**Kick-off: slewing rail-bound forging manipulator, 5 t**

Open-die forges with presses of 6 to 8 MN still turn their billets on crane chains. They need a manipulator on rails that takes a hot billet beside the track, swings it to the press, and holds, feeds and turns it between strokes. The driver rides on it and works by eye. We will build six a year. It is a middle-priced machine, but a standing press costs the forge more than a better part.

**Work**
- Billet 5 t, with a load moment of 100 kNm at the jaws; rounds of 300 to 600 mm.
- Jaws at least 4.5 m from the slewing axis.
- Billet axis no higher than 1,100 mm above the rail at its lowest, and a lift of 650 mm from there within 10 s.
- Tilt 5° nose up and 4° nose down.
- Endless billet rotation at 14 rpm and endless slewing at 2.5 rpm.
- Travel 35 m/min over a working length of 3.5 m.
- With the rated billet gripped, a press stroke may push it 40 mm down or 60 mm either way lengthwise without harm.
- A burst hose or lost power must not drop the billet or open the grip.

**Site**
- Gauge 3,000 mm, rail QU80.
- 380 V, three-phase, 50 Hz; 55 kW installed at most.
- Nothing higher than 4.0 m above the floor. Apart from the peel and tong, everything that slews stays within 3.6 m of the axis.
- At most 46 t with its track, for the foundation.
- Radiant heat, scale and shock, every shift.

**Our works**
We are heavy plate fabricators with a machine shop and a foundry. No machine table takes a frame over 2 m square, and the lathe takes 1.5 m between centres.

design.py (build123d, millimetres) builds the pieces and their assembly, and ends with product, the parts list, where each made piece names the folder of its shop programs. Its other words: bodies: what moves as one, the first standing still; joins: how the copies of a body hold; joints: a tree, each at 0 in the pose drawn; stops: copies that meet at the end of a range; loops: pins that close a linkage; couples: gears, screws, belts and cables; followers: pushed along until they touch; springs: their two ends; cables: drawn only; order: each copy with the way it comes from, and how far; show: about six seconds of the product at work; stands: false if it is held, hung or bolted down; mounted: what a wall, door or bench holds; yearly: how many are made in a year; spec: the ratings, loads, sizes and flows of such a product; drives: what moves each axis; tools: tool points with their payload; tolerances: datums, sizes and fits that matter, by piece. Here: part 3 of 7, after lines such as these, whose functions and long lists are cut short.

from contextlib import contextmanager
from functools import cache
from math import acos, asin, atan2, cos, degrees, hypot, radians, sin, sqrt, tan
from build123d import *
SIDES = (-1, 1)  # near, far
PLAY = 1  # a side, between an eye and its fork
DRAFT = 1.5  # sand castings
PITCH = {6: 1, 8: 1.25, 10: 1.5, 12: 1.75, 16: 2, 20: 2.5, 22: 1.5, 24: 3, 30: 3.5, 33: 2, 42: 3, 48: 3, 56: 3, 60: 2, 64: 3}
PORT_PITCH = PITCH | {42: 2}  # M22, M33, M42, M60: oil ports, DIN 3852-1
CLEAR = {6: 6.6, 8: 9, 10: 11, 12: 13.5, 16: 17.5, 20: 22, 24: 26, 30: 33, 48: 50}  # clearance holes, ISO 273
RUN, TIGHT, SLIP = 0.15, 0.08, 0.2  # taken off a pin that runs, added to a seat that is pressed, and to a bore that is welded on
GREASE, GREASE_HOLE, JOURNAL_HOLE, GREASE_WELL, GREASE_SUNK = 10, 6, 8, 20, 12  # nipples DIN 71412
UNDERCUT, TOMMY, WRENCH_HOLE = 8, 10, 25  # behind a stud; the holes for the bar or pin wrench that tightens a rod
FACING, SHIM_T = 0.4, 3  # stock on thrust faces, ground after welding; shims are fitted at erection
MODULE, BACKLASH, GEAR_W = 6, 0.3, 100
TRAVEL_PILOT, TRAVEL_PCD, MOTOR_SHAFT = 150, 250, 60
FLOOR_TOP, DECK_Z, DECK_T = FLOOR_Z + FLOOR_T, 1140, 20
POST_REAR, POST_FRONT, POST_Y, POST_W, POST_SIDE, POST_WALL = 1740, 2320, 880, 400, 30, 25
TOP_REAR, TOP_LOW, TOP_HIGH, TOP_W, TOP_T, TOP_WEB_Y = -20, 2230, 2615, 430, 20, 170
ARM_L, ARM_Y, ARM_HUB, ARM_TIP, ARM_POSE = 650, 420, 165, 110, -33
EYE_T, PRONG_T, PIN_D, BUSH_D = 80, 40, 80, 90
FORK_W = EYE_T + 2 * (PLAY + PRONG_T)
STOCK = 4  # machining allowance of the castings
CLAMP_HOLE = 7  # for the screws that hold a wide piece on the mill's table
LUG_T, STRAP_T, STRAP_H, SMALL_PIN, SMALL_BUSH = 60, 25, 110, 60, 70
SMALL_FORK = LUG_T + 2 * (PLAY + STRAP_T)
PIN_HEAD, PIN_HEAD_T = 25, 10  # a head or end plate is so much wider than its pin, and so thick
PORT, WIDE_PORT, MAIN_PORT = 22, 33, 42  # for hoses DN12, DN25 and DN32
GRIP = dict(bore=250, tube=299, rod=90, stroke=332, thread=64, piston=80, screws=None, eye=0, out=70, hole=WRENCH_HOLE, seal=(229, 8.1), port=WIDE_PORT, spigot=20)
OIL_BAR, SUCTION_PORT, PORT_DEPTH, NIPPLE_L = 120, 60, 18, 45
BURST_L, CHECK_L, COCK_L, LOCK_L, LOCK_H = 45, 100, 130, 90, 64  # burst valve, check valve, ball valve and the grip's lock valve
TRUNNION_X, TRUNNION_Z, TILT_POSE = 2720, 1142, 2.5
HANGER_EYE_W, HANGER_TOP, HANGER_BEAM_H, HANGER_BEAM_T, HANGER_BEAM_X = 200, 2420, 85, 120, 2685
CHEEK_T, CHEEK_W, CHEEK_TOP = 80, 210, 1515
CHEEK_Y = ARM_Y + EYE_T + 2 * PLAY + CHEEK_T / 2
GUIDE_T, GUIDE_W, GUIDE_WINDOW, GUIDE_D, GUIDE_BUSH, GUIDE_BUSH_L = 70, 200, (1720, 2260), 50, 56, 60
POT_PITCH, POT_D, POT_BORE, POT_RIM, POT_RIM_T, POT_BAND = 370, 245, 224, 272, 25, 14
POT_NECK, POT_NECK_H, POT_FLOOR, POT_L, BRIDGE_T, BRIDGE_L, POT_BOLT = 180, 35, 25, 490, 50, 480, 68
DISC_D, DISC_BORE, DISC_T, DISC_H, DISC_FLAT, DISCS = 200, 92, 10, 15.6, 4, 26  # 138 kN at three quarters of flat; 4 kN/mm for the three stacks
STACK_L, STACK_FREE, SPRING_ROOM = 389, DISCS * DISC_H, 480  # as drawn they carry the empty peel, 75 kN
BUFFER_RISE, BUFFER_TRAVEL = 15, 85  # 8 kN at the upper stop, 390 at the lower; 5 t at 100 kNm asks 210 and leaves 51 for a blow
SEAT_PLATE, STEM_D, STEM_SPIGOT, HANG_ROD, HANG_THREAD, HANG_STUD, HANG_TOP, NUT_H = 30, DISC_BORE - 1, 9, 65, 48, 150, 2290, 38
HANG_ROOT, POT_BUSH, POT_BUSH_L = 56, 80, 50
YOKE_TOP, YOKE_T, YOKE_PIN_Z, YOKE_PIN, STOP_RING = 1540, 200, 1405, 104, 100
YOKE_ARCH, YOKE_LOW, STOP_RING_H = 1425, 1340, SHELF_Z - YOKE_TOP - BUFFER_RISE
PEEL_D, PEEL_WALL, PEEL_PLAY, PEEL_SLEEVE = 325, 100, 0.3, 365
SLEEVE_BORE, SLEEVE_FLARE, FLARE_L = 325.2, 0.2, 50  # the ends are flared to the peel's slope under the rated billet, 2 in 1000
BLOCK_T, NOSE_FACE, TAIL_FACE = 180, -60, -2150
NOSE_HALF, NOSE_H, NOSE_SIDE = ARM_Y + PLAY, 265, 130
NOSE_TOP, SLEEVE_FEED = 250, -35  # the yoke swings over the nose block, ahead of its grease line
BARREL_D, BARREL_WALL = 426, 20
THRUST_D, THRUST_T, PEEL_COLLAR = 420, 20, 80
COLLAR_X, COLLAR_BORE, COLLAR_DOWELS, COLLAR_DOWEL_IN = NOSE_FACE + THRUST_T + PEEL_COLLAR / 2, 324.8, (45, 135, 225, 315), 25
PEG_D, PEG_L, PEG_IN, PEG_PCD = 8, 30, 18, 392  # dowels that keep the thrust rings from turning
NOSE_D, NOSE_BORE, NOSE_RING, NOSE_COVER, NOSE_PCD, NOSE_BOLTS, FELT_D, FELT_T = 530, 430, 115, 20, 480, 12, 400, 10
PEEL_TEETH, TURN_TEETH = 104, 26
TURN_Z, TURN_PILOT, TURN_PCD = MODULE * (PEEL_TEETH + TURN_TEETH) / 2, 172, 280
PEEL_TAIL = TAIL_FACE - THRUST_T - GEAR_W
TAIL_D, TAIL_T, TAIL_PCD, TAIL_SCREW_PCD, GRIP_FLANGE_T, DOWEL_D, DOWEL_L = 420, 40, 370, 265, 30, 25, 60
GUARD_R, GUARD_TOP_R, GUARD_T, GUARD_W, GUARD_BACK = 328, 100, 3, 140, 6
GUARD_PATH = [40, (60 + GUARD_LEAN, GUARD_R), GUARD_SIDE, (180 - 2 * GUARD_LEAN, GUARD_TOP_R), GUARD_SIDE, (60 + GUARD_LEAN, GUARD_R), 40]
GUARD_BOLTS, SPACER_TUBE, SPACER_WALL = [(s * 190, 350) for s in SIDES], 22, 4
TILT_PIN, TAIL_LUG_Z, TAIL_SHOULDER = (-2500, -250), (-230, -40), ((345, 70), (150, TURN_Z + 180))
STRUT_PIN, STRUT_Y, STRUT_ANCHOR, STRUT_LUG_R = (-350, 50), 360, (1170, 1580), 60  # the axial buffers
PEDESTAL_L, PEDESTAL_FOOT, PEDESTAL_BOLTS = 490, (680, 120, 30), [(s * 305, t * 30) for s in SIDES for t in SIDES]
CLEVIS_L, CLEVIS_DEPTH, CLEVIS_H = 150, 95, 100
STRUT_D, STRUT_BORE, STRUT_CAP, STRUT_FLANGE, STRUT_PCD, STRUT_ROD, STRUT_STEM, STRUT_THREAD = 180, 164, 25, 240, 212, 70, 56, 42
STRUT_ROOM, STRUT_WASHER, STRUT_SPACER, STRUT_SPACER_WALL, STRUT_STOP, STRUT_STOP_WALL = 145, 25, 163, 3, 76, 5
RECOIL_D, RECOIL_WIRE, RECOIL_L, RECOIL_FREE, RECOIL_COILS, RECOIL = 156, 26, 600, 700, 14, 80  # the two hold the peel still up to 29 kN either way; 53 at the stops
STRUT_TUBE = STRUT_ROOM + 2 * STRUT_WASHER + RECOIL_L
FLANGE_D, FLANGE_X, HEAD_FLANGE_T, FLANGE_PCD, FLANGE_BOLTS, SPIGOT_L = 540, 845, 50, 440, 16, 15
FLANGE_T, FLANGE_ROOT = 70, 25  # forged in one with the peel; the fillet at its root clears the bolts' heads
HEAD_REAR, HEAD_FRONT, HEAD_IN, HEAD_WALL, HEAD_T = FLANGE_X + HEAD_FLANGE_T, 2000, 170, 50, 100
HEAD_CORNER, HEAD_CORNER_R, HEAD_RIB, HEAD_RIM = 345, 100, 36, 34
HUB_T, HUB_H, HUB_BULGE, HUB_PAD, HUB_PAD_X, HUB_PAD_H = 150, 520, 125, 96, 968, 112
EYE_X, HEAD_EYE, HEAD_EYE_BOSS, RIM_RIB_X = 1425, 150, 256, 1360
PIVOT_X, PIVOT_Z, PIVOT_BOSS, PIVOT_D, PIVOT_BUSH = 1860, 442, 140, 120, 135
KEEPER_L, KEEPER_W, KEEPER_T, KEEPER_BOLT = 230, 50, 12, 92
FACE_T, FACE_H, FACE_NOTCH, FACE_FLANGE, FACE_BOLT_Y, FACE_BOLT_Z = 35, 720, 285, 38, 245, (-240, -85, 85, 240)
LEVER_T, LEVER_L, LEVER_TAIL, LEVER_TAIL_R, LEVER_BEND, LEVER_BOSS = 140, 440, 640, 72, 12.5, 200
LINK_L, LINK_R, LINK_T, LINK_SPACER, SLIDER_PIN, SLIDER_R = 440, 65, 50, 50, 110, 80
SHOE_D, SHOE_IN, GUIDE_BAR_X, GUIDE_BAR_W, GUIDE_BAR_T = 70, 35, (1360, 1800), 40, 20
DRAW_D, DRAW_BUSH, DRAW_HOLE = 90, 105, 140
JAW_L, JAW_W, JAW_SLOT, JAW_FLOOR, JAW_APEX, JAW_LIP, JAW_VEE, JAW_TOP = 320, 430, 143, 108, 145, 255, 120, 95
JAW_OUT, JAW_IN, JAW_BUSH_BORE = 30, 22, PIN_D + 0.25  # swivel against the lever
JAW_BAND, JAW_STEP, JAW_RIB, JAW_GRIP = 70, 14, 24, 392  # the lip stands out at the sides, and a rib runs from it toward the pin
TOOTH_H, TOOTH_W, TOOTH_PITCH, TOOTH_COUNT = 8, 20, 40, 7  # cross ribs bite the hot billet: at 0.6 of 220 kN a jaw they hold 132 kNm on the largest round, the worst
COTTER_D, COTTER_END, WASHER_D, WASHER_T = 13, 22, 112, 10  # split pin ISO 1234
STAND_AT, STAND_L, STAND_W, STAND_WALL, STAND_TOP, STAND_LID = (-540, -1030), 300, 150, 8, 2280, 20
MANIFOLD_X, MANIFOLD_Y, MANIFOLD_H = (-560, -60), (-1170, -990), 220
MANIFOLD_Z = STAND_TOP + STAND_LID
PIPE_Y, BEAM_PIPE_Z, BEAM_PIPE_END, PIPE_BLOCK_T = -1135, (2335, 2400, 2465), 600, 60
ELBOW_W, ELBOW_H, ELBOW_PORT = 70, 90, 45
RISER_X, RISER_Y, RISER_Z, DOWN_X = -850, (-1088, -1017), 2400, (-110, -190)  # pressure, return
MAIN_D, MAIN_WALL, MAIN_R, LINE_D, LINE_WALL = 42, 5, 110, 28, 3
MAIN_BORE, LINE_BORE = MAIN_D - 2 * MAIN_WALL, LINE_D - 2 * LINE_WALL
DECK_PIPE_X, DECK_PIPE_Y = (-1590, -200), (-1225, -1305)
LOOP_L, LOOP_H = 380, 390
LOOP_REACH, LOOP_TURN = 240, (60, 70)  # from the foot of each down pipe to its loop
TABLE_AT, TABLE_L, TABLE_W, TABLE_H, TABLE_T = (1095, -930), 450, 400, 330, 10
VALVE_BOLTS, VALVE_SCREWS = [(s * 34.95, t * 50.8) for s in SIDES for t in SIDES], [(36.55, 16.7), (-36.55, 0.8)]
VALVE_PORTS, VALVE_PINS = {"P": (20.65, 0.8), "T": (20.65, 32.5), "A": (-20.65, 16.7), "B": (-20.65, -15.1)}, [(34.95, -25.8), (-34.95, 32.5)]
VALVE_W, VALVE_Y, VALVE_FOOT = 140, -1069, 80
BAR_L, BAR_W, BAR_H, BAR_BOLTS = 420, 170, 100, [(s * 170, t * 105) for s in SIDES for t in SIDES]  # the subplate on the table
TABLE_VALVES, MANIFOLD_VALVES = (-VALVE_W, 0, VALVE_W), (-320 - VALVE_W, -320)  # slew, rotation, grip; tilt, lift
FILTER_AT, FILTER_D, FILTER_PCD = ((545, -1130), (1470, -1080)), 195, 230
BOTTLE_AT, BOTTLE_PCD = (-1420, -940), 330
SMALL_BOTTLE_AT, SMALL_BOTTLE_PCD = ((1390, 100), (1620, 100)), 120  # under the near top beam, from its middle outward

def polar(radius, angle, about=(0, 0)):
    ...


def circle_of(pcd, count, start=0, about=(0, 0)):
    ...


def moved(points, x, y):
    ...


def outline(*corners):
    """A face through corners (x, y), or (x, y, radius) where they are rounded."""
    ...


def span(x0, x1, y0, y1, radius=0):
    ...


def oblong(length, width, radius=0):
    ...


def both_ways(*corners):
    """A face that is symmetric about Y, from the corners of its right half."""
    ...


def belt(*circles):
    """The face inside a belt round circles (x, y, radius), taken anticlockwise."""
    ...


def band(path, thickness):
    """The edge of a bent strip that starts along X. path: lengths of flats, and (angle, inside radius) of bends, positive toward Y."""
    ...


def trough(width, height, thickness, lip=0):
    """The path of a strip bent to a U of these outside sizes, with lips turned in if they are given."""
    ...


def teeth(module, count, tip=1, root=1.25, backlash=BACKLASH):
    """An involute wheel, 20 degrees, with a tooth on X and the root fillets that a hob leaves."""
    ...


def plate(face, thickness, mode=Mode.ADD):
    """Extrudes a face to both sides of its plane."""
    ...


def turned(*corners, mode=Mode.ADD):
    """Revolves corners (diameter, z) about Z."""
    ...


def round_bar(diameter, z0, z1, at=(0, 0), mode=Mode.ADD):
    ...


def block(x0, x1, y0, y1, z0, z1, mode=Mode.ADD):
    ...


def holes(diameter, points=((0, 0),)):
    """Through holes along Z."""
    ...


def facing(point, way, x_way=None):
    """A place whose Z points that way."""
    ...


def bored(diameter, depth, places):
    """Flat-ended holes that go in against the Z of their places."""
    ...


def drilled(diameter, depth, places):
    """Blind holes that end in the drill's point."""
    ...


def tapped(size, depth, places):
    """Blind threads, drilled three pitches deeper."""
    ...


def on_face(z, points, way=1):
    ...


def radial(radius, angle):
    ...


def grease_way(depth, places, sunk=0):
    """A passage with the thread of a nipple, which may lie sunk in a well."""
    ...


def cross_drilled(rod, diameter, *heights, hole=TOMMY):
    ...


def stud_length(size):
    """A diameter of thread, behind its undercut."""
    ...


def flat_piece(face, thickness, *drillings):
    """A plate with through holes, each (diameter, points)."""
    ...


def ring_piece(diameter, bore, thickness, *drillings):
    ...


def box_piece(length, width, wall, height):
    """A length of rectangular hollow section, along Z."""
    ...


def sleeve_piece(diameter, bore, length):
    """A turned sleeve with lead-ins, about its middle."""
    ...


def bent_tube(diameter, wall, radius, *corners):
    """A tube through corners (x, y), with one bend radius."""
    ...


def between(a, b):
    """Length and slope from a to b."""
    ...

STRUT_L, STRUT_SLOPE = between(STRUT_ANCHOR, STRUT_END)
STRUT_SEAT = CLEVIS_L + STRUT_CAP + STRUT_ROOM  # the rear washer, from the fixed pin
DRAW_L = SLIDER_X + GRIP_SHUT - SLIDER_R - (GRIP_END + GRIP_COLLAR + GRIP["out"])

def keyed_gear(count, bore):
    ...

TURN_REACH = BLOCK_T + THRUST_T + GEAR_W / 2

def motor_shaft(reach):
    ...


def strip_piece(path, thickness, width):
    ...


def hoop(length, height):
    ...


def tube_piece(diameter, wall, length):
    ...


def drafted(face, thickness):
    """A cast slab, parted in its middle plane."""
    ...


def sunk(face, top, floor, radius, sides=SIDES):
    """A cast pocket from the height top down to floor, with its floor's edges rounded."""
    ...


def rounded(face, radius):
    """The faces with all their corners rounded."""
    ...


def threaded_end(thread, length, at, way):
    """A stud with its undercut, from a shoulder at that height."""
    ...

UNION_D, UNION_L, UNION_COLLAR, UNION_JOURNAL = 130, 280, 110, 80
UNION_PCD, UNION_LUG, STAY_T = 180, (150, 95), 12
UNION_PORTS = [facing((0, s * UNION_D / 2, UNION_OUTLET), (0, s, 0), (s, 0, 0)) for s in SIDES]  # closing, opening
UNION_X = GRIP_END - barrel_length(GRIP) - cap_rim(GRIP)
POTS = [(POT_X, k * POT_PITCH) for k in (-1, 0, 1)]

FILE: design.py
@cache
def make_pot_shell():
    return ring_piece(POT_D, POT_BORE, POT_L)


@cache
def make_pot_band():
    return ring_piece(POT_D + 12, POT_D + SLIP, POT_BAND)


@cache
def make_pot_rim():
    return ring_piece(POT_RIM, POT_BORE + 2, POT_RIM_T)


@cache
def make_buffer_spring():
    """The discs lie rim to rim and bore to bore, on their flats; they are drawn as one piece."""
    pitch = STACK_L / DISCS
    cone, outside, inside = pitch - DISC_T, [], []
    for z in [2 * pitch * k for k in range(DISCS // 2)]:
        outside += [(DISC_D, z + DISC_T), (DISC_BORE + DISC_FLAT, z + pitch), (DISC_D, z + pitch + cone)]
        inside += [(DISC_D - DISC_FLAT, z), (DISC_BORE, z + cone), (DISC_BORE, z + pitch + DISC_T)]
    with BuildPart() as stack:
        turned((DISC_D, 0), *outside, (DISC_D, STACK_L), (DISC_D - DISC_FLAT, STACK_L), *reversed(inside))
    return stack.part


@cache
def make_spring_seat():
    """Guides the top of its rod in the pot. Its skirt bears on the stack, and its crown lands on the stop tube."""
    d, skirt = POT_BORE - 1, STACK_L - SPRING_ROOM
    with BuildPart() as seat:
        turned((HANG_THREAD + 1, SEAT_PLATE), (d - 2, SEAT_PLATE), (d, SEAT_PLATE - 1), (d, skirt + 1), (d - 2, skirt), (STEM_D + 9, skirt), (STEM_D + 9, 0), (HANG_THREAD + 1, 0))
    return seat.part


@cache
def make_stop_tube():
    """Guides the discs on its hardened outside, and ends the buffer's travel. Its shoulder is at z = 0."""
    bore, spigot, top = HANG_ROD + 3, POT_BUSH + TIGHT, SPRING_ROOM - BUFFER_TRAVEL
    with BuildPart() as tube:
        turned((bore, top), (STEM_D - 4, top), (STEM_D, top - 2), (STEM_D, 0), (spigot, 0), (spigot, 1 - STEM_SPIGOT), (spigot - 2, -STEM_SPIGOT), (bore, -STEM_SPIGOT))
    return tube.part


@cache
def make_stop_ring():
    return sleeve_piece(STOP_RING, HANG_ROD + 0.5, STOP_RING_H)


HANG_SHANK = HANG_TOP - YOKE_TOP - HANG_STUD

def buffer_rod(shank):
    """The shoulder that seats on the yoke is at z = 0; the nuts on the top set the preload."""
    with BuildPart() as rod:
        round_bar(HANG_ROD, 0, shank)
        threaded_end(HANG_ROOT, stud_length(HANG_ROOT), 0, -1)
        threaded_end(HANG_THREAD, HANG_STUD, shank, 1)
    return rod.part


@cache
def make_buffer_rod():
    return buffer_rod(HANG_SHANK)


@cache
def make_middle_rod():
    return buffer_rod(HANG_SHANK + BRIDGE_T)


GUIDE_L = HANGER_TOP - CHEEK_TOP


def guide_rod_blank():
    with BuildPart() as rod:
        turned((0, 0), (GUIDE_D - 0.2, 0), (GUIDE_D - 0.2, GUIDE_L - 3), (GUIDE_D - 6, GUIDE_L), (0, GUIDE_L))
        threaded_end(STRUT_THREAD, stud_length(STRUT_THREAD), 0, -1)
    return rod.part


@cache
def make_guide_rod():
    return cross_drilled(guide_rod_blank(), GUIDE_D, GUIDE_L / 2)


@cache
def make_yoke_beam():
    half = CHEEK_Y - CHEEK_T / 2
    with BuildPart() as beam:
        plate(both_ways((0, YOKE_ARCH), (260, YOKE_ARCH, 100), (400, YOKE_LOW), (half, YOKE_LOW), (half, YOKE_TOP)), YOKE_T)
        bored(HANG_ROOT, YOKE_TOP - YOKE_LOW, [facing((y, YOKE_TOP, x - TRUNNION_X), (0, 1, 0)) for x, y in POTS])
        drilled(PIN_D, 65, [facing((s * half, YOKE_PIN_Z, 0), (s, 0, 0)) for s in SIDES])
    return beam.part


@cache
def make_yoke_cheek():
    with BuildPart() as cheek:
        plate(both_ways((CHEEK_W / 2, TRUNNION_Z - 85, 25), (CHEEK_W / 2, CHEEK_TOP, 75)), CHEEK_T)
        holes(PIN_D, [(0, TRUNNION_Z), (0, YOKE_PIN_Z)])
        top = [facing((0, CHEEK_TOP, 0), (0, 1, 0))]
        bored(STRUT_THREAD - PITCH[STRUT_THREAD], CHEEK_TOP - YOKE_PIN_Z, top)
        bored(STRUT_THREAD, stud_length(STRUT_THREAD) + 6, top)
    return cheek.part


@cache
def make_yoke_pin():
    with BuildPart() as pin:
        shank = PIN_D + TIGHT
        turned((0, 6), (YOKE_PIN - 4, 6), (YOKE_PIN, 4), (YOKE_PIN, 0), (shank, 0), (shank, -CHEEK_T - 58), (shank - 4, -CHEEK_T - 60), (0, -CHEEK_T - 60))
    return pin.part


# Carrier and peel

PEGS = circle_of(PEG_PCD, 2)
TAIL_PORT_AT = between(*TAIL_SHOULDER)[1] - 90  # square to the tail block's shoulder
TAIL_PORT_R = hypot(*TAIL_SHOULDER[0]) * cos(radians(between((0, 0), TAIL_SHOULDER[0])[1] - TAIL_PORT_AT))
NOSE_PORT, TAIL_PORT = Pos(0, 0, SLEEVE_FEED) * radial(NOSE_TOP, 90), Pos(0, 0, SLEEVE_FEED) * radial(TAIL_PORT_R, TAIL_PORT_AT)


@cache
def make_nose_block():
    with BuildPart() as nose:
        plate(both_ways((230, -NOSE_H, 60), (NOSE_HALF, -NOSE_SIDE), (NOSE_HALF, NOSE_SIDE), (230, NOSE_TOP, 60)), BLOCK_T)
        holes(PEEL_SLEEVE)
        tapped(16, 32, on_face(BLOCK_T / 2, circle_of(NOSE_PCD, NOSE_BOLTS, 15)))
        drilled(PEG_D, PEG_IN + 2, on_face(BLOCK_T / 2, PEGS))
        grease_way(NOSE_TOP - PEEL_D / 2, [NOSE_PORT])
    return nose.part


@cache
def make_trunnion_plate():
    with BuildPart() as cheek:
        plate(outline((NOSE_FACE - BLOCK_T, -NOSE_SIDE), (95, -NOSE_SIDE, 100), (95, NOSE_SIDE, 100), (NOSE_FACE - BLOCK_T, NOSE_SIDE)), EYE_T)
        holes(BUSH_D)
    return cheek.part


@cache
def make_strut_lug():
    x, z = STRUT_PIN
    with BuildPart() as lug:
        plate(outline((x - STRUT_LUG_R, z - STRUT_LUG_R, STRUT_LUG_R - 5), (NOSE_FACE - BLOCK_T, z - 85), (NOSE_FACE - BLOCK_T, z + 85), (x - STRUT_LUG_R, z + STRUT_LUG_R, STRUT_LUG_R - 5)), LUG_T)
        holes(SMALL_BUSH, [STRUT_PIN])
    return lug.part


@cache
def make_carrier_tube():
    return tube_piece(BARREL_D, BARREL_WALL, NOSE_FACE - TAIL_FACE - 2 * BLOCK_T)


TURN_BOLTS = circle_of(TURN_PCD, 5, 126, (0, TURN_Z))


@cache
def make_tail_block():
    wing = ARM_Y + FORK_W / 2 + 10
    with BuildPart() as tail:
        plate(both_ways((wing, TAIL_LUG_Z[0] - 10, 20), (wing, TAIL_LUG_Z[1] + 30, 40), TAIL_SHOULDER[0], (*TAIL_SHOULDER[1], 120)), BLOCK_T)
        holes(PEEL_SLEEVE)
        holes(TURN_PILOT, [(0, TURN_Z)])
        tapped(16, 32, on_face(BLOCK_T / 2, TURN_BOLTS))
        tapped(12, 28, on_face(-BLOCK_T / 2, GUARD_BOLTS, -1))
        drilled(PEG_D, PEG_IN + 2, on_face(-BLOCK_T / 2, PEGS, -1))
        drilled(PORT - PITCH[PORT], TAIL_PORT_R - PEEL_D / 2, [TAIL_PORT])  # for grease
        bored(PORT, PORT_DEPTH, [TAIL_PORT])
    return tail.part


@cache
def make_tail_lug():
    x, z = TILT_PIN
    return flat_piece(outline((x - 85, z - 80, 75), (TAIL_FACE, TAIL_LUG_Z[0]), (TAIL_FACE, TAIL_LUG_Z[1]), (x - 85, z + 80, 75)), PRONG_T, (PIN_D, [TILT_PIN]))


SLEEVE_PROFILE = [(SLEEVE_BORE + SLEEVE_FLARE, -BLOCK_T / 2), (SLEEVE_BORE, FLARE_L - BLOCK_T / 2), (SLEEVE_BORE, BLOCK_T / 2 - FLARE_L), (SLEEVE_BORE + SLEEVE_FLARE, BLOCK_T / 2)]


@cache
def make_peel_sleeve():
    with BuildPart() as sleeve:
        turned((PEEL_SLEEVE + TIGHT, BLOCK_T / 2), (PEEL_SLEEVE + TIGHT, -BLOCK_T / 2), *SLEEVE_PROFILE)
        bored(GREASE, PEEL_D / 2, [Pos(0, 0, SLEEVE_FEED) * radial(PEEL_SLEEVE / 2 + 1, 0)])
    return sleeve.part


@cache
def make_thrust_ring():
    return ring_piece(THRUST_D, PEEL_D + 1, THRUST_T - 0.2, (PEG_D + 0.2, PEGS))


DOWEL_AT = circle_of(TAIL_SCREW_PCD, 2, 0)
TAIL_SCREWS = [point for k, point in enumerate(circle_of(TAIL_SCREW_PCD, 12)) if k % 6]
TAIL_BOLTS, TAIL_CLAMPS = circle_of(TAIL_PCD, 8, 22.5), circle_of(TAIL_PCD, 4)


@cache
def make_peel():
    """Z is the distance from the trunnions. The collar's seat and all behind it are ground."""
    with BuildPart() as peel:
        round_bar(PEEL_D - PEEL_PLAY, PEEL_TAIL + SHIM_T, NOSE_FACE + THRUST_T)
        round_bar(COLLAR_BORE + TIGHT, NOSE_FACE + THRUST_T, COLLAR_X + PEEL_COLLAR / 2)
        start, back, end = COLLAR_X + PEEL_COLLAR / 2, FLANGE_X - FLANGE_T, FLANGE_X + SPIGOT_L
        turned((0, start), (PEEL_D, start), (PEEL_D, back, FLANGE_ROOT), (FLANGE_D, back), (FLANGE_D, FLANGE_X), (PEEL_D, FLANGE_X), (PEEL_D, end), (0, end))
        holes(PEEL_D - 2 * PEEL_WALL)
        holes(CLEAR[24], FLANGE_HOLES)
        holes(DOWEL_D, FLANGE_DOWELS)
        drilled(DOWEL_D, COLLAR_DOWEL_IN + 2, [Pos(0, 0, COLLAR_X) * radial(PEEL_D / 2, angle) for angle in COLLAR_DOWELS])
        tapped(20, 40, on_face(PEEL_TAIL + SHIM_T, TAIL_SCREWS, -1))
        drilled(DOWEL_D, DOWEL_L / 2 + 2, on_face(PEEL_TAIL + SHIM_T, DOWEL_AT, -1))
    return peel.part


@cache
def make_peel_shim():  # between the peel's end and the tail flange: it sets the end float to 0.4
    return ring_piece(PEEL_D - 1, PEEL_D - 2 * PEEL_WALL, SHIM_T, (CLEAR[20], TAIL_SCREWS), (DOWEL_D + 1, DOWEL_AT))


@cache
def make_peel_collar():
    """The nose ring keeps its dowels in."""
    with BuildPart() as collar:
        add(ring_piece(THRUST_D, COLLAR_BORE, PEEL_COLLAR))
        bored(DOWEL_D, THRUST_D / 2, [radial(THRUST_D / 2, angle) for angle in COLLAR_DOWELS])
    return collar.part


FLANGE_HOLES = [point for k, point in enumerate(circle_of(FLANGE_PCD, FLANGE_BOLTS + 2)) if k % (FLANGE_BOLTS // 2 + 1)]
FLANGE_DOWELS = circle_of(FLANGE_PCD, 2)


@cache
def make_nose_ring():
    return ring_piece(NOSE_D, NOSE_BORE, NOSE_RING, (CLEAR[16], circle_of(NOSE_PCD, NOSE_BOLTS, 15)))


@cache
def make_nose_cover():
    return ring_piece(NOSE_D - 10, PEEL_D + 6, NOSE_COVER, (CLEAR[16], circle_of(NOSE_PCD, NOSE_BOLTS, 15)))


@cache
def make_felt_ring():  # keeps the scale out
    return ring_piece(FELT_D, PEEL_D, FELT_T)


@cache
def make_peel_gear():
    with BuildPart() as gear:
        plate(teeth(MODULE, PEEL_TEETH), GEAR_W)
        holes(PEEL_D)
        tapped(20, 40, on_face(-GEAR_W / 2, TAIL_BOLTS, -1))
    return gear.part


@cache
def make_turn_pinion():
    return keyed_gear(TURN_TEETH, MOTOR_SHAFT)


@cache
def make_turn_motor():
    """Radial piston motor with five heads, and a spring brake on its second shaft end; its flange lies on z = 0."""
    neck = TURN_REACH - GEAR_W / 2 - 10
    with BuildPart() as motor:
        turned((0, -545), (240, -545), (240, -420), (150, -420), (150, -300), (225, -280), (225, -20), (320, -20), (320, 0), (TURN_PILOT - 0.1, 0), (TURN_PILOT - 0.1, 60), (130, neck), (0, neck))
        with Locations(*[facing((*polar(130, 90 + 72 * k), -170), (*polar(1, 90 + 72 * k), 0)) for k in range(5)]):
            Cylinder(52, 80)
        bored(CLEAR[16], 20, on_face(0, circle_of(TURN_PCD, 5, 126)))
        round_bar(MOTOR_SHAFT + 0.2, -60.1, neck, mode=Mode.SUBTRACT)
    return motor.part


@cache
def make_turn_shaft():
    return motor_shaft(TURN_REACH)


@cache
def make_guard_band():
    return strip_piece(GUARD_PATH, GUARD_T, GUARD_W)


@cache
def make_guard_plate():
    with BuildPart() as back:
        plate(belt((0, 0, GUARD_R + GUARD_T + 3), (*GUARD_BOLTS[1], 60), (0, TURN_Z, GUARD_TOP_R + GUARD_T + 3), (*GUARD_BOLTS[0], 60)), GUARD_BACK)
        holes(TAIL_D + 10)
        holes(CLEAR[12], GUARD_BOLTS)
    return back.part


@cache
def make_guard_spacer():
    return tube_piece(SPACER_TUBE, SPACER_WALL, GUARD_W)


@cache
def make_tail_flange():
    with BuildPart() as flange:
        Cylinder(TAIL_D / 2, TAIL_T)
        holes(DRAW_D + 20)
        holes(CLEAR[20], TAIL_BOLTS + TAIL_SCREWS)
        holes(DOWEL_D, DOWEL_AT)
        holes(CLAMP_HOLE, TAIL_CLAMPS)
        bored(33, 21, on_face(-TAIL_T / 2, TAIL_SCREWS, -1))
    return flange.part


@cache
def make_grip_flange():
    return ring_piece(TAIL_D, GRIP["tube"] + SLIP, GRIP_FLANGE_T, (CLEAR[20], TAIL_BOLTS))


@cache
def make_dowel(diameter, length):
    with BuildPart() as dowel:
        round_bar(diameter, 0, length)
    return dowel.part


@cache
def make_union_stem():
    with BuildPart() as stem:
        turned((0, 0), (UNION_PCD + 30, 0), (UNION_PCD + 30, 15), (UNION_D, 15), (UNION_D, UNION_COLLAR), (UNION_JOURNAL, UNION_COLLAR),
               (UNION_JOURNAL, UNION_L - 15), (0, UNION_L - 15))
        holes(CLEAR[10], circle_of(UNION_PCD, 4, 45))
        oil_port(WIDE_PORT, 45, UNION_PORTS)
    return stem.part


@cache
def make_union_housing():
    bore, mouth, floor = UNION_JOURNAL + 0.1, UNION_COLLAR + 0.1, UNION_L - 14.9
    with BuildPart() as housing:
        turned((bore, mouth), (UNION_D, mouth), (UNION_D, UNION_L), (0, UNION_L), (0, floor), (bore, floor))
        block(STAY_T / 2, STAY_T / 2 + 20, 50, UNION_LUG[1] + 20, UNION_LUG[0] - 20, UNION_LUG[0] + 20)
        bored(10, 20, [facing((STAY_T / 2, UNION_LUG[1], UNION_LUG[0]), (-1, 0, 0))])
    return housing.part


@cache
def make_union_stay():
    """Keeps the union's housing from turning."""
    root, x, z = TAIL_FACE - GUARD_W - GUARD_BACK, UNION_X - UNION_LUG[0], UNION_LUG[1]
    face = outline((root, 235), (root, 320), (x - 25, 280, 30), (x - 25, z - 20), (x + 25, z - 20), (x + 25, 235, 30))
    return flat_piece(face, STAY_T, (CLEAR[10], [(x, z)]))


@cache
def make_lock_valve():
    """A pilot-operated check valve on a banjo bolt, straight on the barrel's port; X runs along the barrel."""
    with BuildPart() as valve:
        round_bar(WIDE_PORT, -NIPPLE_STUD[WIDE_PORT], 0)
        round_bar(WIDE_PORT + 8, 0, 4)
        block(-LOCK_L, 26, -35, 35, 4, LOCK_H - 8)
        hexagon(WIDE_PORT + 5, LOCK_H - 8, LOCK_H)
        round_bar(WIDE_PORT - 8, -NIPPLE_STUD[WIDE_PORT], 40, mode=Mode.SUBTRACT)
    return valve.part


@cache
def make_draw_rod():
    with BuildPart() as rod:
        round_bar(DRAW_D - 0.2, 0, DRAW_L)
        tapped(GRIP["thread"], stud_length(GRIP["thread"]) + 6, on_face(0, [(0, 0)], -1))
        tapped(48, 86, on_face(DRAW_L, [(0, 0)]))
    return cross_drilled(rod.part, DRAW_D, DRAW_HOLE, DRAW_L - DRAW_HOLE, hole=WRENCH_HOLE)


# Axial buffers: Z runs from the fixed pin toward the carrier. One preloaded spring lies between two washers, and either way one of them lifts off

@cache
def make_pedestal():
    (x, z), foot = STRUT_ANCHOR, FLOOR_TOP + PEDESTAL_FOOT[2]
    face = outline((x - PEDESTAL_L / 2, foot), (x + PEDESTAL_L / 2, foot), (x + STRUT_LUG_R, z - 350, 200),
                   (x + STRUT_LUG_R, z + STRUT_LUG_R, 55), (x - STRUT_LUG_R, z + STRUT_LUG_R, 55))
    return flat_piece(face, LUG_T, (SMALL_BUSH, [STRUT_ANCHOR]))


@cache
def make_pedestal_foot():
    length, width, thickness = PEDESTAL_FOOT
    return flat_piece(oblong(length, width, 10), thickness, (CLEAR[20], PEDESTAL_BOLTS))


@cache
def make_clevis():
    """Its pin lies along Y."""
    gap = LUG_T / 2 + PLAY
    with BuildPart() as clevis:
        plate(outline((-55, -SMALL_FORK / 2), (CLEVIS_L, -SMALL_FORK / 2, 10), (CLEVIS_L, SMALL_FORK / 2, 10), (-55, SMALL_FORK / 2), (-55, gap),
                      (CLEVIS_DEPTH, gap, 8), (CLEVIS_DEPTH, -gap, 8), (-55, -gap)), CLEVIS_H)
        bored(SMALL_PIN, SMALL_FORK, [facing((0, SMALL_FORK / 2, 0), (0, 1, 0))])
        bored(STRUT_THREAD, CLEVIS_L - CLEVIS_DEPTH, [facing((CLEVIS_L, 0, 0), (1, 0, 0))])
    return clevis.part


@cache
def make_strut_tube():
    return ring_piece(STRUT_D, STRUT_BORE, STRUT_TUBE)


@cache
def make_strut_spacer():  # the rear washer's seat
    return tube_piece(STRUT_SPACER, STRUT_SPACER_WALL, STRUT_ROOM)


@cache
def make_strut_end():
    return ring_piece(STRUT_D + 16, 0, STRUT_CAP)


@cache
def make_strut_flange():
    return ring_piece(STRUT_FLANGE, STRUT_D + SLIP, STRUT_CAP, (12, circle_of(STRUT_PCD, 6)))


@cache
def make_strut_cover():
    return ring_piece(STRUT_FLANGE, STRUT_ROD, STRUT_CAP, (CLEAR[12], circle_of(STRUT_PCD, 6)))


@cache
def make_strut_washer():
    return sleeve_piece(STRUT_BORE - 0.6, STRUT_STEM, STRUT_WASHER)


@cache
def make_strut_stop():  # between the washers: it ends the stroke both ways
    return tube_piece(STRUT_STOP, STRUT_STOP_WALL, RECOIL_L - RECOIL)


STRUT_PACK, STRUT_SHOULDER = RECOIL_L + 2 * STRUT_WASHER, STRUT_L - CLEVIS_L - STRUT_SEAT


def strut_rod_blank():
    """The shoulder that the nut seats on is at z = 0."""
    with BuildPart() as rod:
        round_bar(STRUT_STEM - 0.3, 0, STRUT_PACK)
        round_bar(STRUT_ROD - 0.2, STRUT_PACK, STRUT_SHOULDER)
        threaded_end(HANG_THREAD, stud_length(HANG_THREAD), 0, -1)
        threaded_end(STRUT_THREAD, stud_length(STRUT_THREAD), STRUT_SHOULDER, 1)
    return rod.part


@cache
def make_strut_rod():
    return cross_drilled(strut_rod_blank(), STRUT_ROD, STRUT_SHOULDER - 15)


@cache
def make_recoil_spring():
    with BuildPart() as spring:
        round_bar(RECOIL_D, 0, RECOIL_L)
        holes(RECOIL_D - 2 * RECOIL_WIRE)
    return spring.part


# Tong

@cache
def make_head_flange():
    return ring_piece(FLANGE_D, PEEL_D + SLIP, HEAD_FLANGE_T, (24, FLANGE_HOLES), (DOWEL_D, FLANGE_DOWELS))


@cache
def make_head_hub():
    return flat_piece(oblong(2 * HEAD_IN, HUB_H), HUB_T, (DRAW_BUSH, [(0, 0)]))


@cache
def make_draw_bush():
    return sleeve_piece(DRAW_BUSH + TIGHT, DRAW_D, HUB_T)


PIVOTS = [(PIVOT_X, s * PIVOT_Z) for s in SIDES]
CHEEK_CLAMPS = [(x, s * y) for x, y in ((1100, 330), (1915, 200)) for s in SIDES]
KEEPER_BOLTS = [(x + s * KEEPER_BOLT, y) for x, y in PIVOTS for s in SIDES]


@cache
def tong_cheek_casting():
    """A ribbed slab on its inner face, with stock on its front edge."""
    corner = HEAD_REAR + HEAD_CORNER_R
    circles = lambda inset: [(corner, -HEAD_CORNER, HEAD_CORNER_R - inset), (PIVOT_X + STOCK, -PIVOT_Z, PIVOT_BOSS - inset),
                             (PIVOT_X + STOCK, PIVOT_Z, PIVOT_BOSS - inset), (corner, HEAD_CORNER, HEAD_CORNER_R - inset)]
    with BuildPart() as casting:
        extrude(belt(*circles(0)), HEAD_T, taper=DRAFT)
        with BuildSketch(mode=Mode.PRIVATE) as fields:
            add(belt(*circles(HEAD_RIM)))
            add(span(HEAD_REAR - 60, corner, -HEAD_CORNER - 55, HEAD_CORNER + 55))  # open to the rear
            add(span(HEAD_FRONT - FACE_FLANGE, 2 * HEAD_FRONT, -HEAD_FRONT, HEAD_FRONT), mode=Mode.SUBTRACT)
            add(span(0, HEAD_FRONT, -HEAD_RIB / 2, HEAD_RIB / 2), mode=Mode.SUBTRACT)
            add(span(PIVOT_X - HEAD_RIB / 2, PIVOT_X + HEAD_RIB / 2, -PIVOT_Z, PIVOT_Z), mode=Mode.SUBTRACT)
            for s in SIDES:
                add(belt((EYE_X, 0, HEAD_RIB / 2), (RIM_RIB_X, s * 1.2 * PIVOT_Z, HEAD_RIB / 2)), mode=Mode.SUBTRACT)
            with Locations(*PIVOTS):
                Circle(PIVOT_BOSS, mode=Mode.SUBTRACT)
            with Locations((EYE_X, 0)):
                Circle(HEAD_EYE_BOSS / 2, mode=Mode.SUBTRACT)
        for face in fields.faces():
            sunk(rounded(face, 16), HEAD_T, HEAD_WALL, 8, sides=(1,))
        with BuildPart(mode=Mode.PRIVATE) as bulge:  # the hub's round, where it stands out of the slab
            turned((0, 4), (FLANGE_D - 2, 4), (FLANGE_D - 2, HUB_BULGE), (0, HUB_BULGE + 20))
        add((facing((HEAD_REAR, 0, -HEAD_IN), (1, 0, 0)) * bulge.part).split(Plane.XY.offset(HEAD_WALL / 2)))
        extrude(Pos(HUB_PAD_X, 0, HEAD_WALL) * oblong(HUB_PAD, HUB_PAD, 10), HUB_PAD_H - HEAD_WALL, dir=(0, 0, 1), taper=2 * DRAFT)
        with Locations((EYE_X, 0, HEAD_T / 2)):
            Cone(HEAD_EYE / 2 - 4, HEAD_EYE / 2, HEAD_T, mode=Mode.SUBTRACT)
    return casting.part


@cache
def make_tong_cheek():
    with BuildPart() as cheek:
        add(tong_cheek_casting())
        split(bisect_by=Plane.YZ.offset(HEAD_FRONT), keep=Keep.BOTTOM)
        holes(PIVOT_D, PIVOTS)
        holes(CLAMP_HOLE, CHEEK_CLAMPS)
        tapped(16, 26, on_face(HEAD_T, KEEPER_BOLTS))
        bored(20, FACE_FLANGE + 10, [facing((HEAD_FRONT, z, FACE_BOLT_Y - HEAD_IN), (1, 0, 0)) for z in FACE_BOLT_Z])
    return cheek.part


@cache
def make_guide_bar():
    return flat_piece(span(*GUIDE_BAR_X, -GUIDE_BAR_W / 2, GUIDE_BAR_W / 2), GUIDE_BAR_T)


FACE_BOLTS = [(s * FACE_BOLT_Y, z) for s in SIDES for z in FACE_BOLT_Z]


@cache
def make_face_plate():
    half, notch, top = HEAD_IN + HEAD_T, LEVER_T / 2 + 8, FACE_H / 2
    face = both_ways((0, -FACE_NOTCH), (notch, -FACE_NOTCH, 15), (notch, -top), (half, -top, 15), (half, top, 15), (notch, top), (notch, FACE_NOTCH, 15), (0, FACE_NOTCH))
    return flat_piece(face, FACE_T, (CLEAR[20], FACE_BOLTS))


@cache
def make_keeper_plate():
    return flat_piece(oblong(KEEPER_L, KEEPER_W, 8), KEEPER_T, (CLEAR[16], [(s * KEEPER_BOLT, 0) for s in SIDES]))


def plain_pin(diameter, length):
    with BuildPart() as pin:
        Cylinder(diameter / 2, length)
        chamfer(pin.edges().filter_by(GeomType.CIRCLE), 3)
    return pin.part


@cache
def make_pivot_pin():
    return plain_pin(PIVOT_D - RUN, 2 * (HEAD_IN + HEAD_T))


@cache
def make_pivot_bush():
    return sleeve_piece(PIVOT_BUSH + TIGHT, PIVOT_D, LEVER_T)


@cache
def make_link_bush():
    return sleeve_piece(BUSH_D + TIGHT, PIN_D, LEVER_T)


@cache
def make_jaw_bush():  # hardened steel: the billet's moment cocks the pin in it, and it grows with the hot lever as bronze would not
    return sleeve_piece(BUSH_D + TIGHT, JAW_BUSH_BORE, JAW_SLOT + 1)


LEVER_END = polar(LEVER_TAIL, 180 + LEVER_BEND)


@cache
def jaw_lever_casting():
    """About its pivot, with Y outward. The two flats under the jaw pin stop the jaw's swivel."""
    flat = lambda angle, along: polar(along, angle, polar(JAW_FLOOR, angle - 90, (LEVER_L, 0)))
    apex = polar(JAW_FLOOR / cos(radians((JAW_OUT + JAW_IN) / 2)), (JAW_OUT - JAW_IN) / 2 - 90, (LEVER_L, 0))
    tail = [polar(LEVER_TAIL_R * sqrt(2), LEVER_BEND + angle, LEVER_END) for angle in (135, 225)]
    with BuildPart() as casting:
        drafted(outline((*tail[1], LEVER_TAIL_R - 2), (-250, -135, 600), (60, -150, 140), (*flat(-JAW_IN, -205), 50), (*apex, 140), (*flat(JAW_OUT, 130), 25),
                        (LEVER_L + 160, 115, 60), (LEVER_L, 170, 300), (-10, 195, 400), (*tail[0], LEVER_TAIL_R - 2)), LEVER_T)
        sunk(outline((135, 55, 20), (LEVER_L - 95, 65, 20), (LEVER_L - 95, 135, 20), (135, 145, 20)), LEVER_T / 2, LEVER_T / 2 - 30, 8)
        half = [(0, HEAD_IN - PLAY), (LEVER_BOSS - 6, HEAD_IN - PLAY, 5), (LEVER_BOSS, LEVER_T / 2, 12), (LEVER_BOSS + 30, LEVER_T / 2)]
        turned(*half, *[(c[0], -c[1], *c[2:]) for c in reversed(half)])  # the hub, as wide as the head
    return casting.part


@cache
def make_jaw_lever():
    with BuildPart() as lever:
        add(jaw_lever_casting())
        holes(PIVOT_BUSH)
        holes(BUSH_D, [(LEVER_L, 0), LEVER_END])
    return lever.part


@cache
def make_toggle_link():
    return flat_piece(belt((0, 0, LINK_R), (LINK_L, 0, LINK_R)), LINK_T, (PIN_D, [(0, 0), (LINK_L, 0)]))


@cache
def make_link_spacer():
    return ring_piece(LINK_SPACER, 0, LEVER_T + 2 * PLAY)


@cache
def make_slider():
    with BuildPart() as slider:
        plate(belt((0, -SLIDER_PIN, SLIDER_R), (0, SLIDER_PIN, SLIDER_R)), LEVER_T)
        holes(BUSH_D, [(0, s * SLIDER_PIN) for s in SIDES])
        bored(CLEAR[48], 2 * SLIDER_R, [facing((SLIDER_R, 0, 0), (1, 0, 0))])
        for s in SIDES:
            drilled(SHOE_D - 30, SHOE_IN - 5, on_face(s * LEVER_T / 2, [(0, 0)], s))
    return slider.part


@cache
def make_slider_shoe():
    """A bronze peg that runs between the guide bars; its shoulder is at z = 0."""
    top, peg = HEAD_IN - LEVER_T / 2 - PLAY, SHOE_D - 30 + TIGHT
    with BuildPart() as shoe:
        turned((0, 8 - SHOE_IN), (peg - 2, 8 - SHOE_IN), (peg, 9 - SHOE_IN), (peg, 0), (SHOE_D, 0), (SHOE_D, top - 2), (SHOE_D - 4, top), (0, top))
    return shoe.part


def jaw_vee(past=0):
    """The room of the billet, less the ribs: the vee's core."""
    half = (JAW_LIP - JAW_APEX) * tan(radians(JAW_VEE / 2))
    with BuildPart() as vee:
        plate(Plane.YZ * outline((-JAW_APEX + 3, 0, 20), (-JAW_LIP, half - 5), (-JAW_LIP, 5 - half)), JAW_L + 2 * past)
        for s in SIDES:
            slope = between((3 - JAW_APEX, 0), (-JAW_LIP, s * (half - 5)))[1]
            flank = Plane(origin=(0, 3 - JAW_APEX, 0), x_dir=(-s, 0, 0), z_dir=(0, *polar(1, slope)))
            with BuildSketch(flank.offset(30)) as ribs:
                with GridLocations(TOOTH_PITCH, 0, TOOTH_COUNT, 1):
                    add(both_ways((TOOTH_W / 2, -1), (1, TOOTH_H)))
            extrude(ribs.sketch, half - 25, dir=flank.z_dir, mode=Mode.SUBTRACT)
    return vee.part


@cache
def jaw_casting():
    """About its pin, with Y outward; it is moulded standing on its lips."""
    lean = (JAW_LIP + JAW_TOP) * tan(radians(DRAFT))
    with BuildPart() as casting:
        plate(both_ways((JAW_L / 2, -JAW_LIP), (JAW_L / 2 - 2, 70 - JAW_LIP, 20), (JAW_L / 2 - 28, 100 - JAW_LIP, 20), (JAW_L / 2 - 35, -5, 70), (55, JAW_TOP, 70)), JAW_W)
        half = [(-JAW_LIP, JAW_W / 2), (JAW_TOP + 1, JAW_W / 2 - lean), (JAW_TOP + 1, JAW_SLOT / 2 + 4), (-JAW_FLOOR, JAW_SLOT / 2, 6)]
        plate(Plane.YZ * outline(*half, *[(c[0], -c[1], *c[2:]) for c in reversed(half)]), JAW_L, Mode.INTERSECT)
        with BuildPart(mode=Mode.SUBTRACT):  # the sides are set back, but for lip and rib
            ledge, tip = JAW_BAND - JAW_LIP, -WASHER_D / 2 - 10
            plate(both_ways((0, tip), (JAW_RIB / 2 - 3, tip), (JAW_RIB / 2 + 3, ledge, 6), (JAW_L, ledge), (JAW_L, JAW_LIP)), 2 * JAW_W)
            half = [(-JAW_LIP, JAW_W / 2 - JAW_STEP), (JAW_TOP + 1, JAW_W / 2 - JAW_STEP - lean)]
            plate(Plane.YZ * outline(*half, *[(y, -z) for y, z in reversed(half)]), 2 * JAW_L, Mode.SUBTRACT)
    return casting.part


@cache
def make_jaw():
    with BuildPart() as jaw:
        add(jaw_casting())
        add(jaw_vee(10), mode=Mode.SUBTRACT)
        holes(PIN_D)
    return jaw.part


COTTER_Z = 0.2 - JAW_GRIP - WASHER_T - COTTER_D / 2


def jaw_pin_blank():
    """A slip fit, so that a jaw is changed by hand; head and split pin hold it at any heat. The head's underside is at z = 0."""
    head, shank, end = PIN_D + PIN_HEAD, PIN_D - RUN, COTTER_Z - COTTER_END
    with BuildPart() as pin:
        turned((0, 1.5 * PIN_HEAD_T), (head - 6, 1.5 * PIN_HEAD_T), (head, 1.5 * PIN_HEAD_T - 3), (head, 0), (shank, 0), (shank, end + 3), (shank - 6, end), (0, end))
    return pin.part


@cache
def make_jaw_pin():
    return cross_drilled(jaw_pin_blank(), PIN_D, COTTER_Z, hole=COTTER_D)


@cache
def make_jaw_washer():
    return ring_piece(WASHER_D, PIN_D + 1, WASHER_T)

@cache
def make_split_pin():
    """Along X; its eye and its spread legs lie flat on the washer."""
    wire, half = COTTER_D - 0.6, PIN_D / 2
    with BuildPart() as cotter:
        with Locations(facing((0, 0, 0), (1, 0, 0))):
            Cylinder(wire / 2, 2 * half + 10)
        with Locations((half + wire, 0)):
            Cylinder(wire, wire + 0.1)
        holes(wire / 2 + 4, [(half + wire + 2, 0)])
        for s in SIDES:
            plate(outline((-half, 0), (-half, s * wire / 2), (-half - 12, s * 24), (-half - 17, s * 21), (-half - 4, 0)), wire + 0.1)
    return cotter.part


# Oil supply

@cache
def make_valve_stand():
    return box_piece(STAND_L, STAND_W, STAND_WALL, STAND_TOP - DECK_Z)


@cache
def make_stand_lid():
    return flat_piece(span(STAND_AT[0] - STAND_L / 2 - 15, STAND_AT[0] + STAND_L / 2 + 15, MANIFOLD_Y[0] - 10, STAND_AT[1] + STAND_W / 2 + 15, 10), STAND_LID)


MANIFOLD_TOP = MANIFOLD_Z + MANIFOLD_H
GAUGE_AT, BRANCH_X, SWITCH_AT = [(-200, RISER_Y[0]), (-130, RISER_Y[1])], -240, (-140, 2393)
GALLERY, OIL_WAY = 34, 17.5
SERVICE_Z = {"A": BEAM_PIPE_Z[0], "B": BEAM_PIPE_Z[2]}  # one passes under the galleries, one over them
TILT_PORTS = [facing((MANIFOLD_X[0], VALVE_Y + VALVE_PORTS[way][1], SERVICE_Z[way]), (-1, 0, 0), (0, 1, 0)) for way in "BA"]
LIFT_WAY_X = MANIFOLD_VALVES[1] + VALVE_PORTS["A"][0]  # the oil for the two cap ends divides right under the valve
FAR_LIFT_PORTS = [facing((x, MANIFOLD_Y[1], z), (0, 1, 0), (0, 0, -1)) for x, z in zip((LIFT_WAY_X, BRANCH_X), SERVICE_Z.values())]
PLUG_PORT = facing((LIFT_WAY_X, MANIFOLD_Y[0], SERVICE_Z["B"]), (0, -1, 0))
SWITCH_PORT = facing((SWITCH_AT[0], MANIFOLD_Y[0], SWITCH_AT[1]), (0, -1, 0))


def valve_face(points, xs=MANIFOLD_VALVES, y=VALVE_Y, z=MANIFOLD_TOP):
    return on_face(z, [point for x in xs for point in moved(points, x, y)])


def oil_port(size, depth, places):
    """A thread at the mouth of a passage."""
    drilled(size - PORT_PITCH[size], depth, places)
    bored(size, PORT_DEPTH, places)


def manifold_ways():
    """Passages (diameter, depth, place) and ports (thread, depth, place).

    Two galleries, pressure and return, run from the risers to the down pipes under the tilt and lift valves.
    """
    (x0, x1), (y0, y1), top = MANIFOLD_X, MANIFOLD_Y, MANIFOLD_TOP
    passages = [(GALLERY, DOWN_X[0] - x0 + 15, facing((x0, y, RISER_Z), (-1, 0, 0))) for y in RISER_Y]
    passages += [(GALLERY - 4, RISER_Z - MANIFOLD_Z - 2, place) for place in on_face(MANIFOLD_Z, zip(DOWN_X, RISER_Y), -1)]
    for way, y in zip("PT", RISER_Y):
        slant = Vector(0, VALVE_Y + VALVE_PORTS[way][1] - y, top - RISER_Z)
        passages += [(OIL_WAY, slant.length, facing(place.position + slant.normalized() * 2, slant)) for place in valve_face([VALVE_PORTS[way]])]
    passages.append((LINE_BORE, x1 - SWITCH_AT[0] + 14, facing((x1, PIPE_Y, BEAM_PIPE_Z[1]), (1, 0, 0))))  # from the grip's accumulators to the pressure switch
    ports = [(PORT, PIPE_Y - y0 + 2, SWITCH_PORT), *[(PORT, top - RISER_Z - 2, place) for place in on_face(top, GAUGE_AT)]]
    ports += [(PORT, MANIFOLD_VALVES[0] + VALVE_PORTS["A"][0] - x0 + 12, port) for port in TILT_PORTS]
    for (way, z), port in zip(SERVICE_Z.items(), FAR_LIFT_PORTS):
        passages += [(OIL_WAY, top - z - 2, place) for place in valve_face([VALVE_PORTS[way]])]
        passages.append((LINE_BORE, x1 - LIFT_WAY_X + 5, facing((x1, PIPE_Y, z), (1, 0, 0))))
        ports.append((WIDE_PORT, y1 - PIPE_Y + 8, port))
    ports.append((WIDE_PORT, VALVE_Y + VALVE_PORTS["B"][1] - y0 + 2, PLUG_PORT))
    passages += [(4, 8, place) for place in valve_face(VALVE_PINS)]
    return passages, ports


@cache
def make_manifold():
    passages, ports = manifold_ways()
    with BuildPart() as manifold:
        block(*MANIFOLD_X, *MANIFOLD_Y, MANIFOLD_Z, MANIFOLD_TOP)
        for diameter, depth, place in passages:
            drilled(diameter, depth, [place])
        for size, depth, place in ports:
            oil_port(size, depth, [place])
        tapped(10, 23, valve_face(VALVE_BOLTS))
        tapped(6, 13, valve_face(VALVE_SCREWS))
    return manifold.part


BRANCH, ELBOW_MOUTH = facing((NIPPLE_L, 0, 28), (1, 0, 0)), facing((NIPPLE_L, 0, 34), (1, 0, 0))


NIPPLE_STUD = {PORT: 12, WIDE_PORT: 12, MAIN_PORT: 14, SUCTION_PORT: 24}


@cache
def make_nipple(size, branch=False):
    """The hose's union nut is drawn on it. Its stud has the taper thread of DIN 158, and seals in the thread; drawn parallel."""
    with BuildPart() as nipple:
        round_bar(size, -NIPPLE_STUD[size], 0)
        hexagon(size + 5, 0, 12)
        round_bar(size + 4, 12, NIPPLE_L)
        if branch:
            with Locations(BRANCH * Pos(0, 0, -NIPPLE_L / 2)):
                Cylinder(size / 2 + 1, NIPPLE_L)
            bored(size - 10, NIPPLE_L, [BRANCH])
        round_bar(size - 8, -NIPPLE_STUD[size], NIPPLE_L, mode=Mode.SUBTRACT)
    return nipple.part


@cache
def make_hose_elbow():
    """The hose leaves along X."""
    size, top = WIDE_PORT, ELBOW_MOUTH.position.Z + 21
    with BuildPart() as elbow:
        round_bar(size, -NIPPLE_STUD[size], 0)
        hexagon(size + 5, 0, 12)
        round_bar(size + 4, 12, top)
        with Locations(ELBOW_MOUTH * Pos(0, 0, -NIPPLE_L / 2)):
            Cylinder(size / 2 + 1, NIPPLE_L)
        bored(size - 7, NIPPLE_L, [ELBOW_MOUTH])
        round_bar(size - 8, -NIPPLE_STUD[size], top - 6, mode=Mode.SUBTRACT)
    return elbow.part


@cache
def make_line_valve(size, length, lever=0):
    """A valve that screws into a port as a nipple does, and takes the hose at its other end."""
    with BuildPart() as valve:
        round_bar(size, -NIPPLE_STUD[size], 0)
        hexagon(size + 10, 0, length - 25)
        round_bar(size + 4, length - 25, length)
        if lever:
            block(-10, 10, 0, size, length / 2 - 25, length / 2 - 5)
            block(-10, 10, size - 6, size, length / 2 - 25, length / 2 + lever)
        round_bar(size - 8, -NIPPLE_STUD[size], length, mode=Mode.SUBTRACT)
    return valve.part


@cache
def make_plug(size, window=False):
    with BuildPart() as plug:
        round_bar(size, -NIPPLE_STUD[size], 0)
        hexagon(size + 5, 0, 10)
        if window:
            round_bar(size - 8, 7, 10, mode=Mode.SUBTRACT)
    return plug.part


@cache
def make_sensor(probe=0):
    """A pressure switch, or a temperature or level switch whose probe reaches down into the oil."""
    with BuildPart() as sensor:
        if probe:
            round_bar(10, -probe, 0)
        round_bar(PORT, -14, 0)
        hexagon(PORT + 5, 0, 12)
        round_bar(34, 12, 55)
    return sensor.part


NEAR_LIFT_PORTS = [Pos(PIPE_Y, z, PIPE_BLOCK_T / 2) for z in SERVICE_Z.values()]
SWITCH_LINE_PORT = Pos(PIPE_Y, BEAM_PIPE_Z[1], PIPE_BLOCK_T / 2)


@cache
def make_pipe_block():
    """Joins the pipes on the top beam to their hoses."""
    with BuildPart() as joiner:
        plate(span(PIPE_Y - 35, -POST_Y - TOP_WEB_Y - TOP_T / 2, BEAM_PIPE_Z[0] - 35, BEAM_PIPE_Z[-1] + 35), PIPE_BLOCK_T)
        bored(PORT, PIPE_BLOCK_T, [SWITCH_LINE_PORT])
        bored(LINE_BORE, PIPE_BLOCK_T, NEAR_LIFT_PORTS)
        oil_port(WIDE_PORT, PIPE_BLOCK_T / 2, NEAR_LIFT_PORTS)
    return joiner.part


ELBOW_TOP, ELBOW_SIDE = Pos(0, 0, ELBOW_H), facing((ELBOW_W / 2, 0, ELBOW_PORT), (1, 0, 0))
ELBOW_WAYS = (ELBOW_H - ELBOW_PORT + 10, ELBOW_TOP), (ELBOW_W / 2 - 5, ELBOW_SIDE)
BLOCK_PORTS = {"Elbow block": ELBOW_SIDE, "End block": ELBOW_TOP}


def deck_block(port=None):
    """Stands on the deck, with a way from the top and one along X. The port takes a hose; a pipe is welded over any other."""
    with BuildPart() as elbow:
        block(-ELBOW_W / 2, ELBOW_W / 2, -ELBOW_W / 2, ELBOW_W / 2, 0, ELBOW_H)
        for depth, place in ELBOW_WAYS:
            if place is port:
                oil_port(MAIN_PORT, depth, [place])
            else:
                drilled(MAIN_BORE, depth, [place])
    return elbow.part


@cache
def make_elbow_block():
    return deck_block(BLOCK_PORTS["Elbow block"])


@cache
def make_end_block():
    return deck_block(BLOCK_PORTS["End block"])


@cache
def make_corner_block():
    return deck_block()


RISER_PATH = (0, 0), (0, RISER_Z - DECK_Z - ELBOW_H), (MANIFOLD_X[0] - RISER_X, RISER_Z - DECK_Z - ELBOW_H)


@cache
def make_riser_pipe():
    return bent_tube(MAIN_D, MAIN_WALL, MAIN_R, *RISER_PATH)


@cache
def make_loop_pipe():
    return bent_tube(MAIN_D, MAIN_WALL, MAIN_R, *hoop(LOOP_L, LOOP_H))


@cache
def make_down_pipe():
    return tube_piece(MAIN_D, MAIN_WALL, MANIFOLD_Z - DECK_Z - ELBOW_H)


@cache
def make_link_pipe():
    return tube_piece(MAIN_D, MAIN_WALL, LOOP_REACH - ELBOW_W)


@cache
def make_deck_pipe():
    return tube_piece(MAIN_D, MAIN_WALL, DECK_PIPE_X[1] - DECK_PIPE_X[0] - ELBOW_W)


@cache
def make_beam_pipe():
    return tube_piece(LINE_D, LINE_WALL, BEAM_PIPE_END - MANIFOLD_X[1])


def trough_start(width, height, lip):
    return Pos(lip - width / 2, height) * Rot(0, 0, 180) if lip else Pos(-width / 2, height) * Rot(0, 0, -90)


def trough_piece(width, height, thickness, length, *drillings, lip=0):
    """A U of sheet on its back, open toward Y and as long as length along Z; drillings are (diameter, points (x, z)) in the back."""
    with BuildPart() as sheet:
        plate(trough_start(width, height, lip) * band(trough(width, height, thickness, lip), thickness), length)
        for diameter, points in drillings:
            bored(diameter, thickness, [facing((x, 0, z), (0, -1, 0)) for x, z in points])
    return sheet.part


@cache
def make_valve_table():
    return trough_piece(TABLE_W, TABLE_H, TABLE_T, TABLE_L, (10, [(y, x) for x, y in BAR_BOLTS]))


@cache
def make_subplate():
    """Three stations in a row, each with the valve's four oil ways as blind holes in the top; the galleries and the side ports for A and B are not drawn."""
    with BuildPart() as bar:
        block(-BAR_L / 2, BAR_L / 2, -BAR_W / 2, BAR_W / 2, 0, BAR_H)
        block(-BAR_L / 2, BAR_L / 2, -BAR_W / 2 - 35, BAR_W / 2 + 35, 0, 15)
        holes(CLEAR[10], BAR_BOLTS)
        for size, depth, points in ((10, 23, VALVE_BOLTS), (6, 13, VALVE_SCREWS), (4, 8, VALVE_PINS), (OIL_WAY, 30, VALVE_PORTS.values())):
            bored(size, depth, valve_face(points, TABLE_VALVES, 0, BAR_H))
    return bar.part


@cache
def make_valve():
    """Proportional directional valve, size 16, on its sandwich plate, with pilot stage, solenoids and amplifier."""
    with BuildPart() as valve:
        block(-46, 46, -72, 72, 0, VALVE_FOOT)
        block(-25, 25, -105, 105, VALVE_FOOT / 2, 125)
        block(-25, 25, -45, 45, 125, 185)
        with Locations(facing((0, 0, 158), (0, 1, 0))):
            Cylinder(24, 240)
        holes(CLEAR[10], VALVE_BOLTS)
        holes(CLEAR[6], VALVE_SCREWS)
        bored(OIL_WAY, 30, on_face(0, VALVE_PORTS.values(), -1))
        for at in VALVE_PINS:
            round_bar(3, -5, 0, at)
    return valve.part


@cache
def make_gauge():
    """Its dial looks along Y."""
    with BuildPart() as gauge:
        round_bar(PORT, -16, 0)
        round_bar(30, 0, 75)
        with Locations(facing((0, 0, 105), (0, 1, 0))):
            Cylinder(34, 40)
    return gauge.part


def vessel(diameter, height, pcd, bolt, neck):
    """A pressure vessel on a foot flange."""
    with BuildPart() as body:
        turned((0, 0), (pcd + 3 * bolt, 0), (pcd + 3 * bolt, 15), (diameter, 15), (diameter, height, diameter / 3), (neck, height), (neck, height + 50), (0, height + 50))
        holes(CLEAR[bolt], circle_of(pcd, 4, 45))
    return body.part


@cache
def make_filter():
    with BuildPart() as body:
        add(vessel(FILTER_D, 330, FILTER_PCD, 12, 40))
        round_bar(203, 235, 262)  # the lid's joint
    return body.part


@cache
def make_accumulator():
    with BuildPart() as body:
        add(vessel(280, 1080, BOTTLE_PCD, 16, 70))
        block(-90, 90, -70, 70, 1130, 1290)  # safety block
        round_bar(70, 1290, 1400, at=(-40, -25))
    return body.part


@cache
def make_grip_accumulator():
    """Hangs by its strap from z = 0."""
    with BuildPart() as body:
        block(-SMALL_BOTTLE_PCD / 2 - 15, SMALL_BOTTLE_PCD / 2 + 15, -25, 25, 0, 10)
        turned((0, 10), (50, 10), (50, 90), (94, 90, 20), (94, 490, 25), (30, 490), (30, 530), (0, 530))
        holes(CLEAR[10], [(s * SMALL_BOTTLE_PCD / 2, 0) for s in SIDES])
    return body.part


PUMP_PORT = (0, 620, 350)
